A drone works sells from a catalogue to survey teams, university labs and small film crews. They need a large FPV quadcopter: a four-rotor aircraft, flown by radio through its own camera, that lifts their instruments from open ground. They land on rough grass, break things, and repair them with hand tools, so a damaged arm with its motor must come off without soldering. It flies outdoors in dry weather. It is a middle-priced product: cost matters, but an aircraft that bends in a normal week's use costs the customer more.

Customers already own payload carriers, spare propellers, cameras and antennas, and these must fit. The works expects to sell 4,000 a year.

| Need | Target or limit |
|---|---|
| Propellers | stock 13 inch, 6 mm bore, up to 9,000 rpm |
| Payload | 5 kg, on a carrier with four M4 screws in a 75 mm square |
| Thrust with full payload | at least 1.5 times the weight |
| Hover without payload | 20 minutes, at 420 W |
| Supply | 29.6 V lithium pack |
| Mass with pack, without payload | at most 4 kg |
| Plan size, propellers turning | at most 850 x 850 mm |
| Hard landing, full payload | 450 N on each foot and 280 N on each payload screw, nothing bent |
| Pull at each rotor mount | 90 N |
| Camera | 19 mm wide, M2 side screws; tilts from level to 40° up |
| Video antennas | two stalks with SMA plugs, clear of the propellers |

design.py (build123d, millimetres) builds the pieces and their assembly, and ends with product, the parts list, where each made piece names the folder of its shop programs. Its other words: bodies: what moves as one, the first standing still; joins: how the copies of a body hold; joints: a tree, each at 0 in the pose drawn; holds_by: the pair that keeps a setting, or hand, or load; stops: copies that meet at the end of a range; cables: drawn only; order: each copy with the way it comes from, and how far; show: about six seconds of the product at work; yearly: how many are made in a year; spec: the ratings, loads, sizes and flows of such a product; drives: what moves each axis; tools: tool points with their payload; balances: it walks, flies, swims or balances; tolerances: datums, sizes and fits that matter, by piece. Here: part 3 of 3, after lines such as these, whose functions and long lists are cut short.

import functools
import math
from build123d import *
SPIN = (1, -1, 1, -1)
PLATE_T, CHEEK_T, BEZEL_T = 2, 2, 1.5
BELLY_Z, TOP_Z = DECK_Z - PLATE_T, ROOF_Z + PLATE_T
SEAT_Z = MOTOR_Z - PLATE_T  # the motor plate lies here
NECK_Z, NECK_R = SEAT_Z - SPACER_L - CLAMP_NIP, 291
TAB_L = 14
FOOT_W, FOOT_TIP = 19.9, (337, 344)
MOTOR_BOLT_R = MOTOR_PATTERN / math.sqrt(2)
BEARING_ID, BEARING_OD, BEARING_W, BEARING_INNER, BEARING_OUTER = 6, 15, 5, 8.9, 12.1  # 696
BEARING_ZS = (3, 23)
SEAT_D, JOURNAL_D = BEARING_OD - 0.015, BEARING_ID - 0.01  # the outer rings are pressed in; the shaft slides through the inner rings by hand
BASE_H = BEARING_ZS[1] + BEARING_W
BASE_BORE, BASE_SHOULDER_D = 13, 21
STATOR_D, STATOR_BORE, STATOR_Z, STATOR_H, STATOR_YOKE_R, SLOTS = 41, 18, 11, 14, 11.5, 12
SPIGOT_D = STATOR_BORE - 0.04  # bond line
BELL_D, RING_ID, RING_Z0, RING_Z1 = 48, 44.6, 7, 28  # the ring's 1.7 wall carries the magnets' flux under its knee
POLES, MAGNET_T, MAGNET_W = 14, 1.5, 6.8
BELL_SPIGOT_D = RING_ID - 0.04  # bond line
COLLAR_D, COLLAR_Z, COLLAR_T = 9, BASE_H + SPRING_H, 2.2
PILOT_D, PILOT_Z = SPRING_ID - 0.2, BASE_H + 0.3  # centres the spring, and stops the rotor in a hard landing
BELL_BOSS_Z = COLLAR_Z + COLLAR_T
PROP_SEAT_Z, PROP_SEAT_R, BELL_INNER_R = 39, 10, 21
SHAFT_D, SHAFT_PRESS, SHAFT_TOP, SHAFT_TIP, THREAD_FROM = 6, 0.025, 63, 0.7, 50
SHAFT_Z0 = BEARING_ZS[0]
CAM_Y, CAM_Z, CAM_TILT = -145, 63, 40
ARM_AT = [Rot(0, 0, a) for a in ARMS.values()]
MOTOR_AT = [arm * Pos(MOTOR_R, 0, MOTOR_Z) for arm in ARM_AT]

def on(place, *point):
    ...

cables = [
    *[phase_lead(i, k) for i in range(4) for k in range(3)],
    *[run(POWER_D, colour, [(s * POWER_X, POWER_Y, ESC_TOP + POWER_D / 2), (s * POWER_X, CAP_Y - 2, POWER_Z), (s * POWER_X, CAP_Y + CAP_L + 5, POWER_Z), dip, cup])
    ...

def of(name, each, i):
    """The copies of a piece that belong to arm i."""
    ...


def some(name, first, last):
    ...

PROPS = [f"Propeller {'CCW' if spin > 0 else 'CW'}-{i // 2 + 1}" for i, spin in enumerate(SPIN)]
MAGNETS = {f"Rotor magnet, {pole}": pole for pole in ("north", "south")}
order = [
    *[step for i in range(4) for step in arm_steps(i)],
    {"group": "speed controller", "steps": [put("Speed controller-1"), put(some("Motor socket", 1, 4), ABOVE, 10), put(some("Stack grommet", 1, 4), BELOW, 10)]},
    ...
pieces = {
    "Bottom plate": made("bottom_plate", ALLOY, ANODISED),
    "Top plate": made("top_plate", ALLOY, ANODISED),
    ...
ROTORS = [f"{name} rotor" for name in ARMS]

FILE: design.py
ROTOR_PARTS = (("Bearing inner ring", 2), ("Motor shaft", 1), ("Motor bell", 1), ("Rotor flux ring", 1), *[(name, POLES // 2) for name in MAGNETS],
               ("Bearing wave spring", 1), ("Retaining washer", 1), ("Shaft screw, thread lock", 1), ("Shaft lock nut", 1))
joins = [
    *[join for i in range(4) for n in [i + 1] for join in (
        *[[ring, f"Motor base-{n}", "press"] for ring in of("Bearing outer ring", 2, i)],
        *[[magnet, f"Rotor flux ring-{n}", "glue"] for name in MAGNETS for magnet in of(name, POLES // 2, i)],
        [f"Motor stator core-{n}", f"Motor base-{n}", "glue"], [f"Motor shaft-{n}", f"Motor bell-{n}", "press"], [f"Rotor flux ring-{n}", f"Motor bell-{n}", "glue"],
        [f"Lead grommet-{n}", f"Arm tube-{n}", "snap"], [f"Root block-{n}", f"Arm tube-{n}", "glue"],
        [f"Motor socket-{n}", "Speed controller-1", "solder"], [f"Motor plug-{n}", f"Motor socket-{n}", "press"])],
    *[[copy, "Bottom plate-1", "press"] for copy in some("Payload post", 1, 4) + some("Stack stud", 1, 4)],  # clinched in after anodising
    *[[nut, "Plug bracket-1", "press"] for nut in some("Bracket nut", 1, 4)],  # likewise
    *[[pad, "Bottom plate-1", "glue"] for pad in some("Controller thermal pad", 1, 2) + some("Module thermal pad", 1, 2)],  # by their adhesive side
    *[[insert, "Camera cradle-1", "press"] for insert in some("Cradle insert", 1, 2)],  # knurled and melted in
    ["Grip pad-1", "Top plate-1", "glue"], ["Receiver-1", "Bottom plate-1", "glue"],  # both by adhesive tape
    ["Receiver antenna-1", "Antenna saddle-1", "glue"],
    ["Capacitor tie-1", "Capacitor-1", "tie"], ["Tail tie-1", "Tail antenna-1", "tie"], ["Saddle tie-1", "Antenna saddle-1", "tie"], ["Saddle tie-1", "Arm tube-4", "tie"],
    *[[strap, "Battery sleeve-1", "tie"] for strap in some("Battery strap", 1, 2)],  # drawn to 40 N and shut by hook and loop, they press the pack onto the pad
    ["Battery socket-1", "Power plug-1", "press"], *[[plug, "Video transmitter-1", "press"] for plug in some("Pigtail plug", 1, 2)],  # plugs are held by their sprung contacts and pulled by hand
]

product = {
    "name": "Large FPV quadcopter drone, 13 inch",
    "yearly": 4000,
    "pieces": pieces,
    "bodies": {"frame": ["Bottom plate-1"],
               **{name: [PROPS[i], *[copy for part, each in ROTOR_PARTS for copy in of(part, each, i)]] for i, name in enumerate(ROTORS)},
               "camera": ["Camera cradle-1", "Camera-1", "Camera lens-1", "Camera bezel-1",
                          *[copy for part in ("Bezel screw", "Cradle insert", "Tilt lock screw, nylon patch", "Pivot screw, nylon patch") for copy in some(part, 1, 2)]]},
    "joins": joins,
    "joints": [*[{"name": name, "type": "hinge", "on": "frame", "moves": name, "at": list(motor.position), "axis": [0, 0, 1]} for name, motor in zip(ROTORS, MOTOR_AT)],
               {"name": "camera tilt", "type": "hinge", "on": "frame", "moves": "camera", "at": [0, CAM_Y, CAM_Z], "axis": [-1, 0, 0], "range": [0, CAM_TILT], "holds_by": ["Tilt lock screw, nylon patch-2", "Camera cheek-2"]}],
    "stops": [{"joint": "camera tilt", "at": angle, "between": ["Tilt lock screw, nylon patch-2", "Camera cheek-2"]} for angle in (0, CAM_TILT)],
    "drives": [{"joint": name, "by": [f"Motor stator core-{i + 1}", f"Rotor flux ring-{i + 1}"], "rated": 0.5, "peak": 1.1, "speed": 54000, "brake": False} for i, name in enumerate(ROTORS)],
    "tools": [{"on": "Bottom plate-1", "at": [0, 0, BELLY_Z], "payload_kg": 5}],  # the user's carrier is screwed to the four payload posts; this is their middle
    "balances": True,
    # Fits that keep the motor's 0.3 air gap, the 0.3 under the shaft's pilot, and the nip of the clamp bar
    "tolerances": {"Motor base": {"general": "ISO 2768-mK", "datums": [[MOTOR_BOLT_R - 5, 0, 0], [0, SEAT_D / 2, BEARING_ZS[0] + 2]],
                                  "features": [*[{"at": [0, SEAT_D / 2, z + 2], "size": "JS6", "position": 0.03, "ra": 0.8} for z in BEARING_ZS],
                                               {"at": [0, SPIGOT_D / 2, STATOR_Z + STATOR_H / 2], "size": "h7", "position": 0.03},
                                               *[{"at": [0, (BASE_BORE + SEAT_D) / 4, z], "place": 0.03} for z in (BEARING_ZS[0] + BEARING_W, BEARING_ZS[1])]]},
                   "Motor bell": {"general": "ISO 2768-mK", "datums": [[0, COLLAR_D / 2, BELL_BOSS_Z], [0, SHAFT_D / 2, PROP_SEAT_Z - 3]],
                                  "features": [{"at": [0, SHAFT_D / 2, PROP_SEAT_Z - 3], "size": "H7"}, {"at": [0, BELL_SPIGOT_D / 2, RING_Z1 - 1], "size": "h7", "position": 0.03}]},
                   "Rotor flux ring": {"general": "ISO 2768-mK", "features": [{"at": [0, RING_ID / 2, STATOR_Z], "size": "H7"}]},
                   "Motor shaft": {"general": "ISO 2768-mK", "datums": [[0, 2, SHAFT_Z0], [0, JOURNAL_D / 2, BASE_H / 2]],
                                   "features": [{"at": [0, JOURNAL_D / 2, BASE_H / 2], "size": "h5", "ra": 0.4}, {"at": [0, (SHAFT_D + SHAFT_PRESS) / 2, PROP_SEAT_Z - 3], "size": "js5", "position": 0.02},
                                                {"at": [0, (JOURNAL_D + PILOT_D) / 4, PILOT_Z], "place": 0.05}, {"at": [0, (PILOT_D + COLLAR_D) / 4, COLLAR_Z], "place": 0.05}]},
                   "Arm cheek": {"general": "ISO 2768-mK", "datums": [[TAB_L, SEAT_Z, CHEEK_T / 2]], "features": [{"at": [0, NECK_Z, CHEEK_T / 2], "place": 0.1}]}},

    # Rails:  VBAT 29.6 V (33.6 V full), 90 A lasting and 180 A peak: battery, QS8 plug, 8 AWG leads, speed controller and its capacitor bank; 0.5 A of it by a 1 A fuse and the 8-way harness to the flight controller
    #         10 V 0.3 A (gate drivers) and 3.3 V 0.4 A (four processors): converters on the speed controller
    #         9 V 0.6 A (video transmitter), 5 V 0.4 A (receiver) and from it or USB 3.3 V 0.2 A (processor, gyro, barometer): converters on the flight controller
    # Motors: each on its own three-phase bridge of the speed controller, 22 A lasting and 45 A peak, by an MR60 plug and three 16 AWG leads through its arm; no brake, position from back EMF
    # Current: a shunt and an amplifier under each bridge, 25 mV/A, by which its processor holds the 45 A; their mean goes to the flight controller, which counts the charge used
    # Gyro (SPI), barometer (I2C) and battery voltage: on the flight controller. Throttle, current and motor telemetry: the 8-way harness
    # Receiver: 5 V and a serial port by a 4-way lead, two antennas by coaxial leads. Its arming switch or a lost link stops the motors; pulling the QS8 cuts all power
    # Vision computer: VBAT by a 0.375 A fuse of its own, a serial port and video by a 6-way lead. Camera: 5 V and video by a lead from the computer
    # Video transmitter: 9 V, video and control by a 5-way lead, two coaxial pigtails to the antennas. Cell voltages: the balance lead, for the charger
    # The pack has no cut-out, which would drop the craft: the flight controller warns by voltage and charge used. The fuse in its plus lead is for a dead short only
    # Speed cap (9,000 rpm), current limit, warning and failsafe are settings of the firmware, which is no part of this design
    "cables": cables,
    "order": order,
    "show": [{"move": {"camera tilt": CAM_TILT}, "seconds": 1},
             {"move": {"camera tilt": 15}, "seconds": 0.5},
             {"move": {name: spin * 360 for name, spin in zip(ROTORS, SPIN)}, "seconds": 1.5},
             {"move": {name: spin * 2160 for name, spin in zip(ROTORS, SPIN)}, "seconds": 2.5, "steady": True},
             {"move": {name: spin * 2520 for name, spin in zip(ROTORS, SPIN)}, "seconds": 1}],
    # Watts and hours hold for hovering without payload. The leads' mass is not counted.
    "spec": {"grams": 3400, "volts": 29.6, "watts": 505, "run_hours": 0.28, "rpm": 9000, "use": "outdoor",
             "loads": [*[{"on": f"Motor plate-{n}", "newtons": 90, "way": [0, 0, 1]} for n in (1, 2, 3, 4)],
                       {"on": "Foot-1", "newtons": 450, "way": [0, 0, 1], "at": list(on(ARM_AT[0], sum(FOOT_TIP) / 2, 0, 0))},  # each of the four feet, in a hard landing
                       {"on": "Payload post-1", "newtons": 280, "way": [0, 0, -1]}]},  # each of the four posts, with the full payload in that landing
}
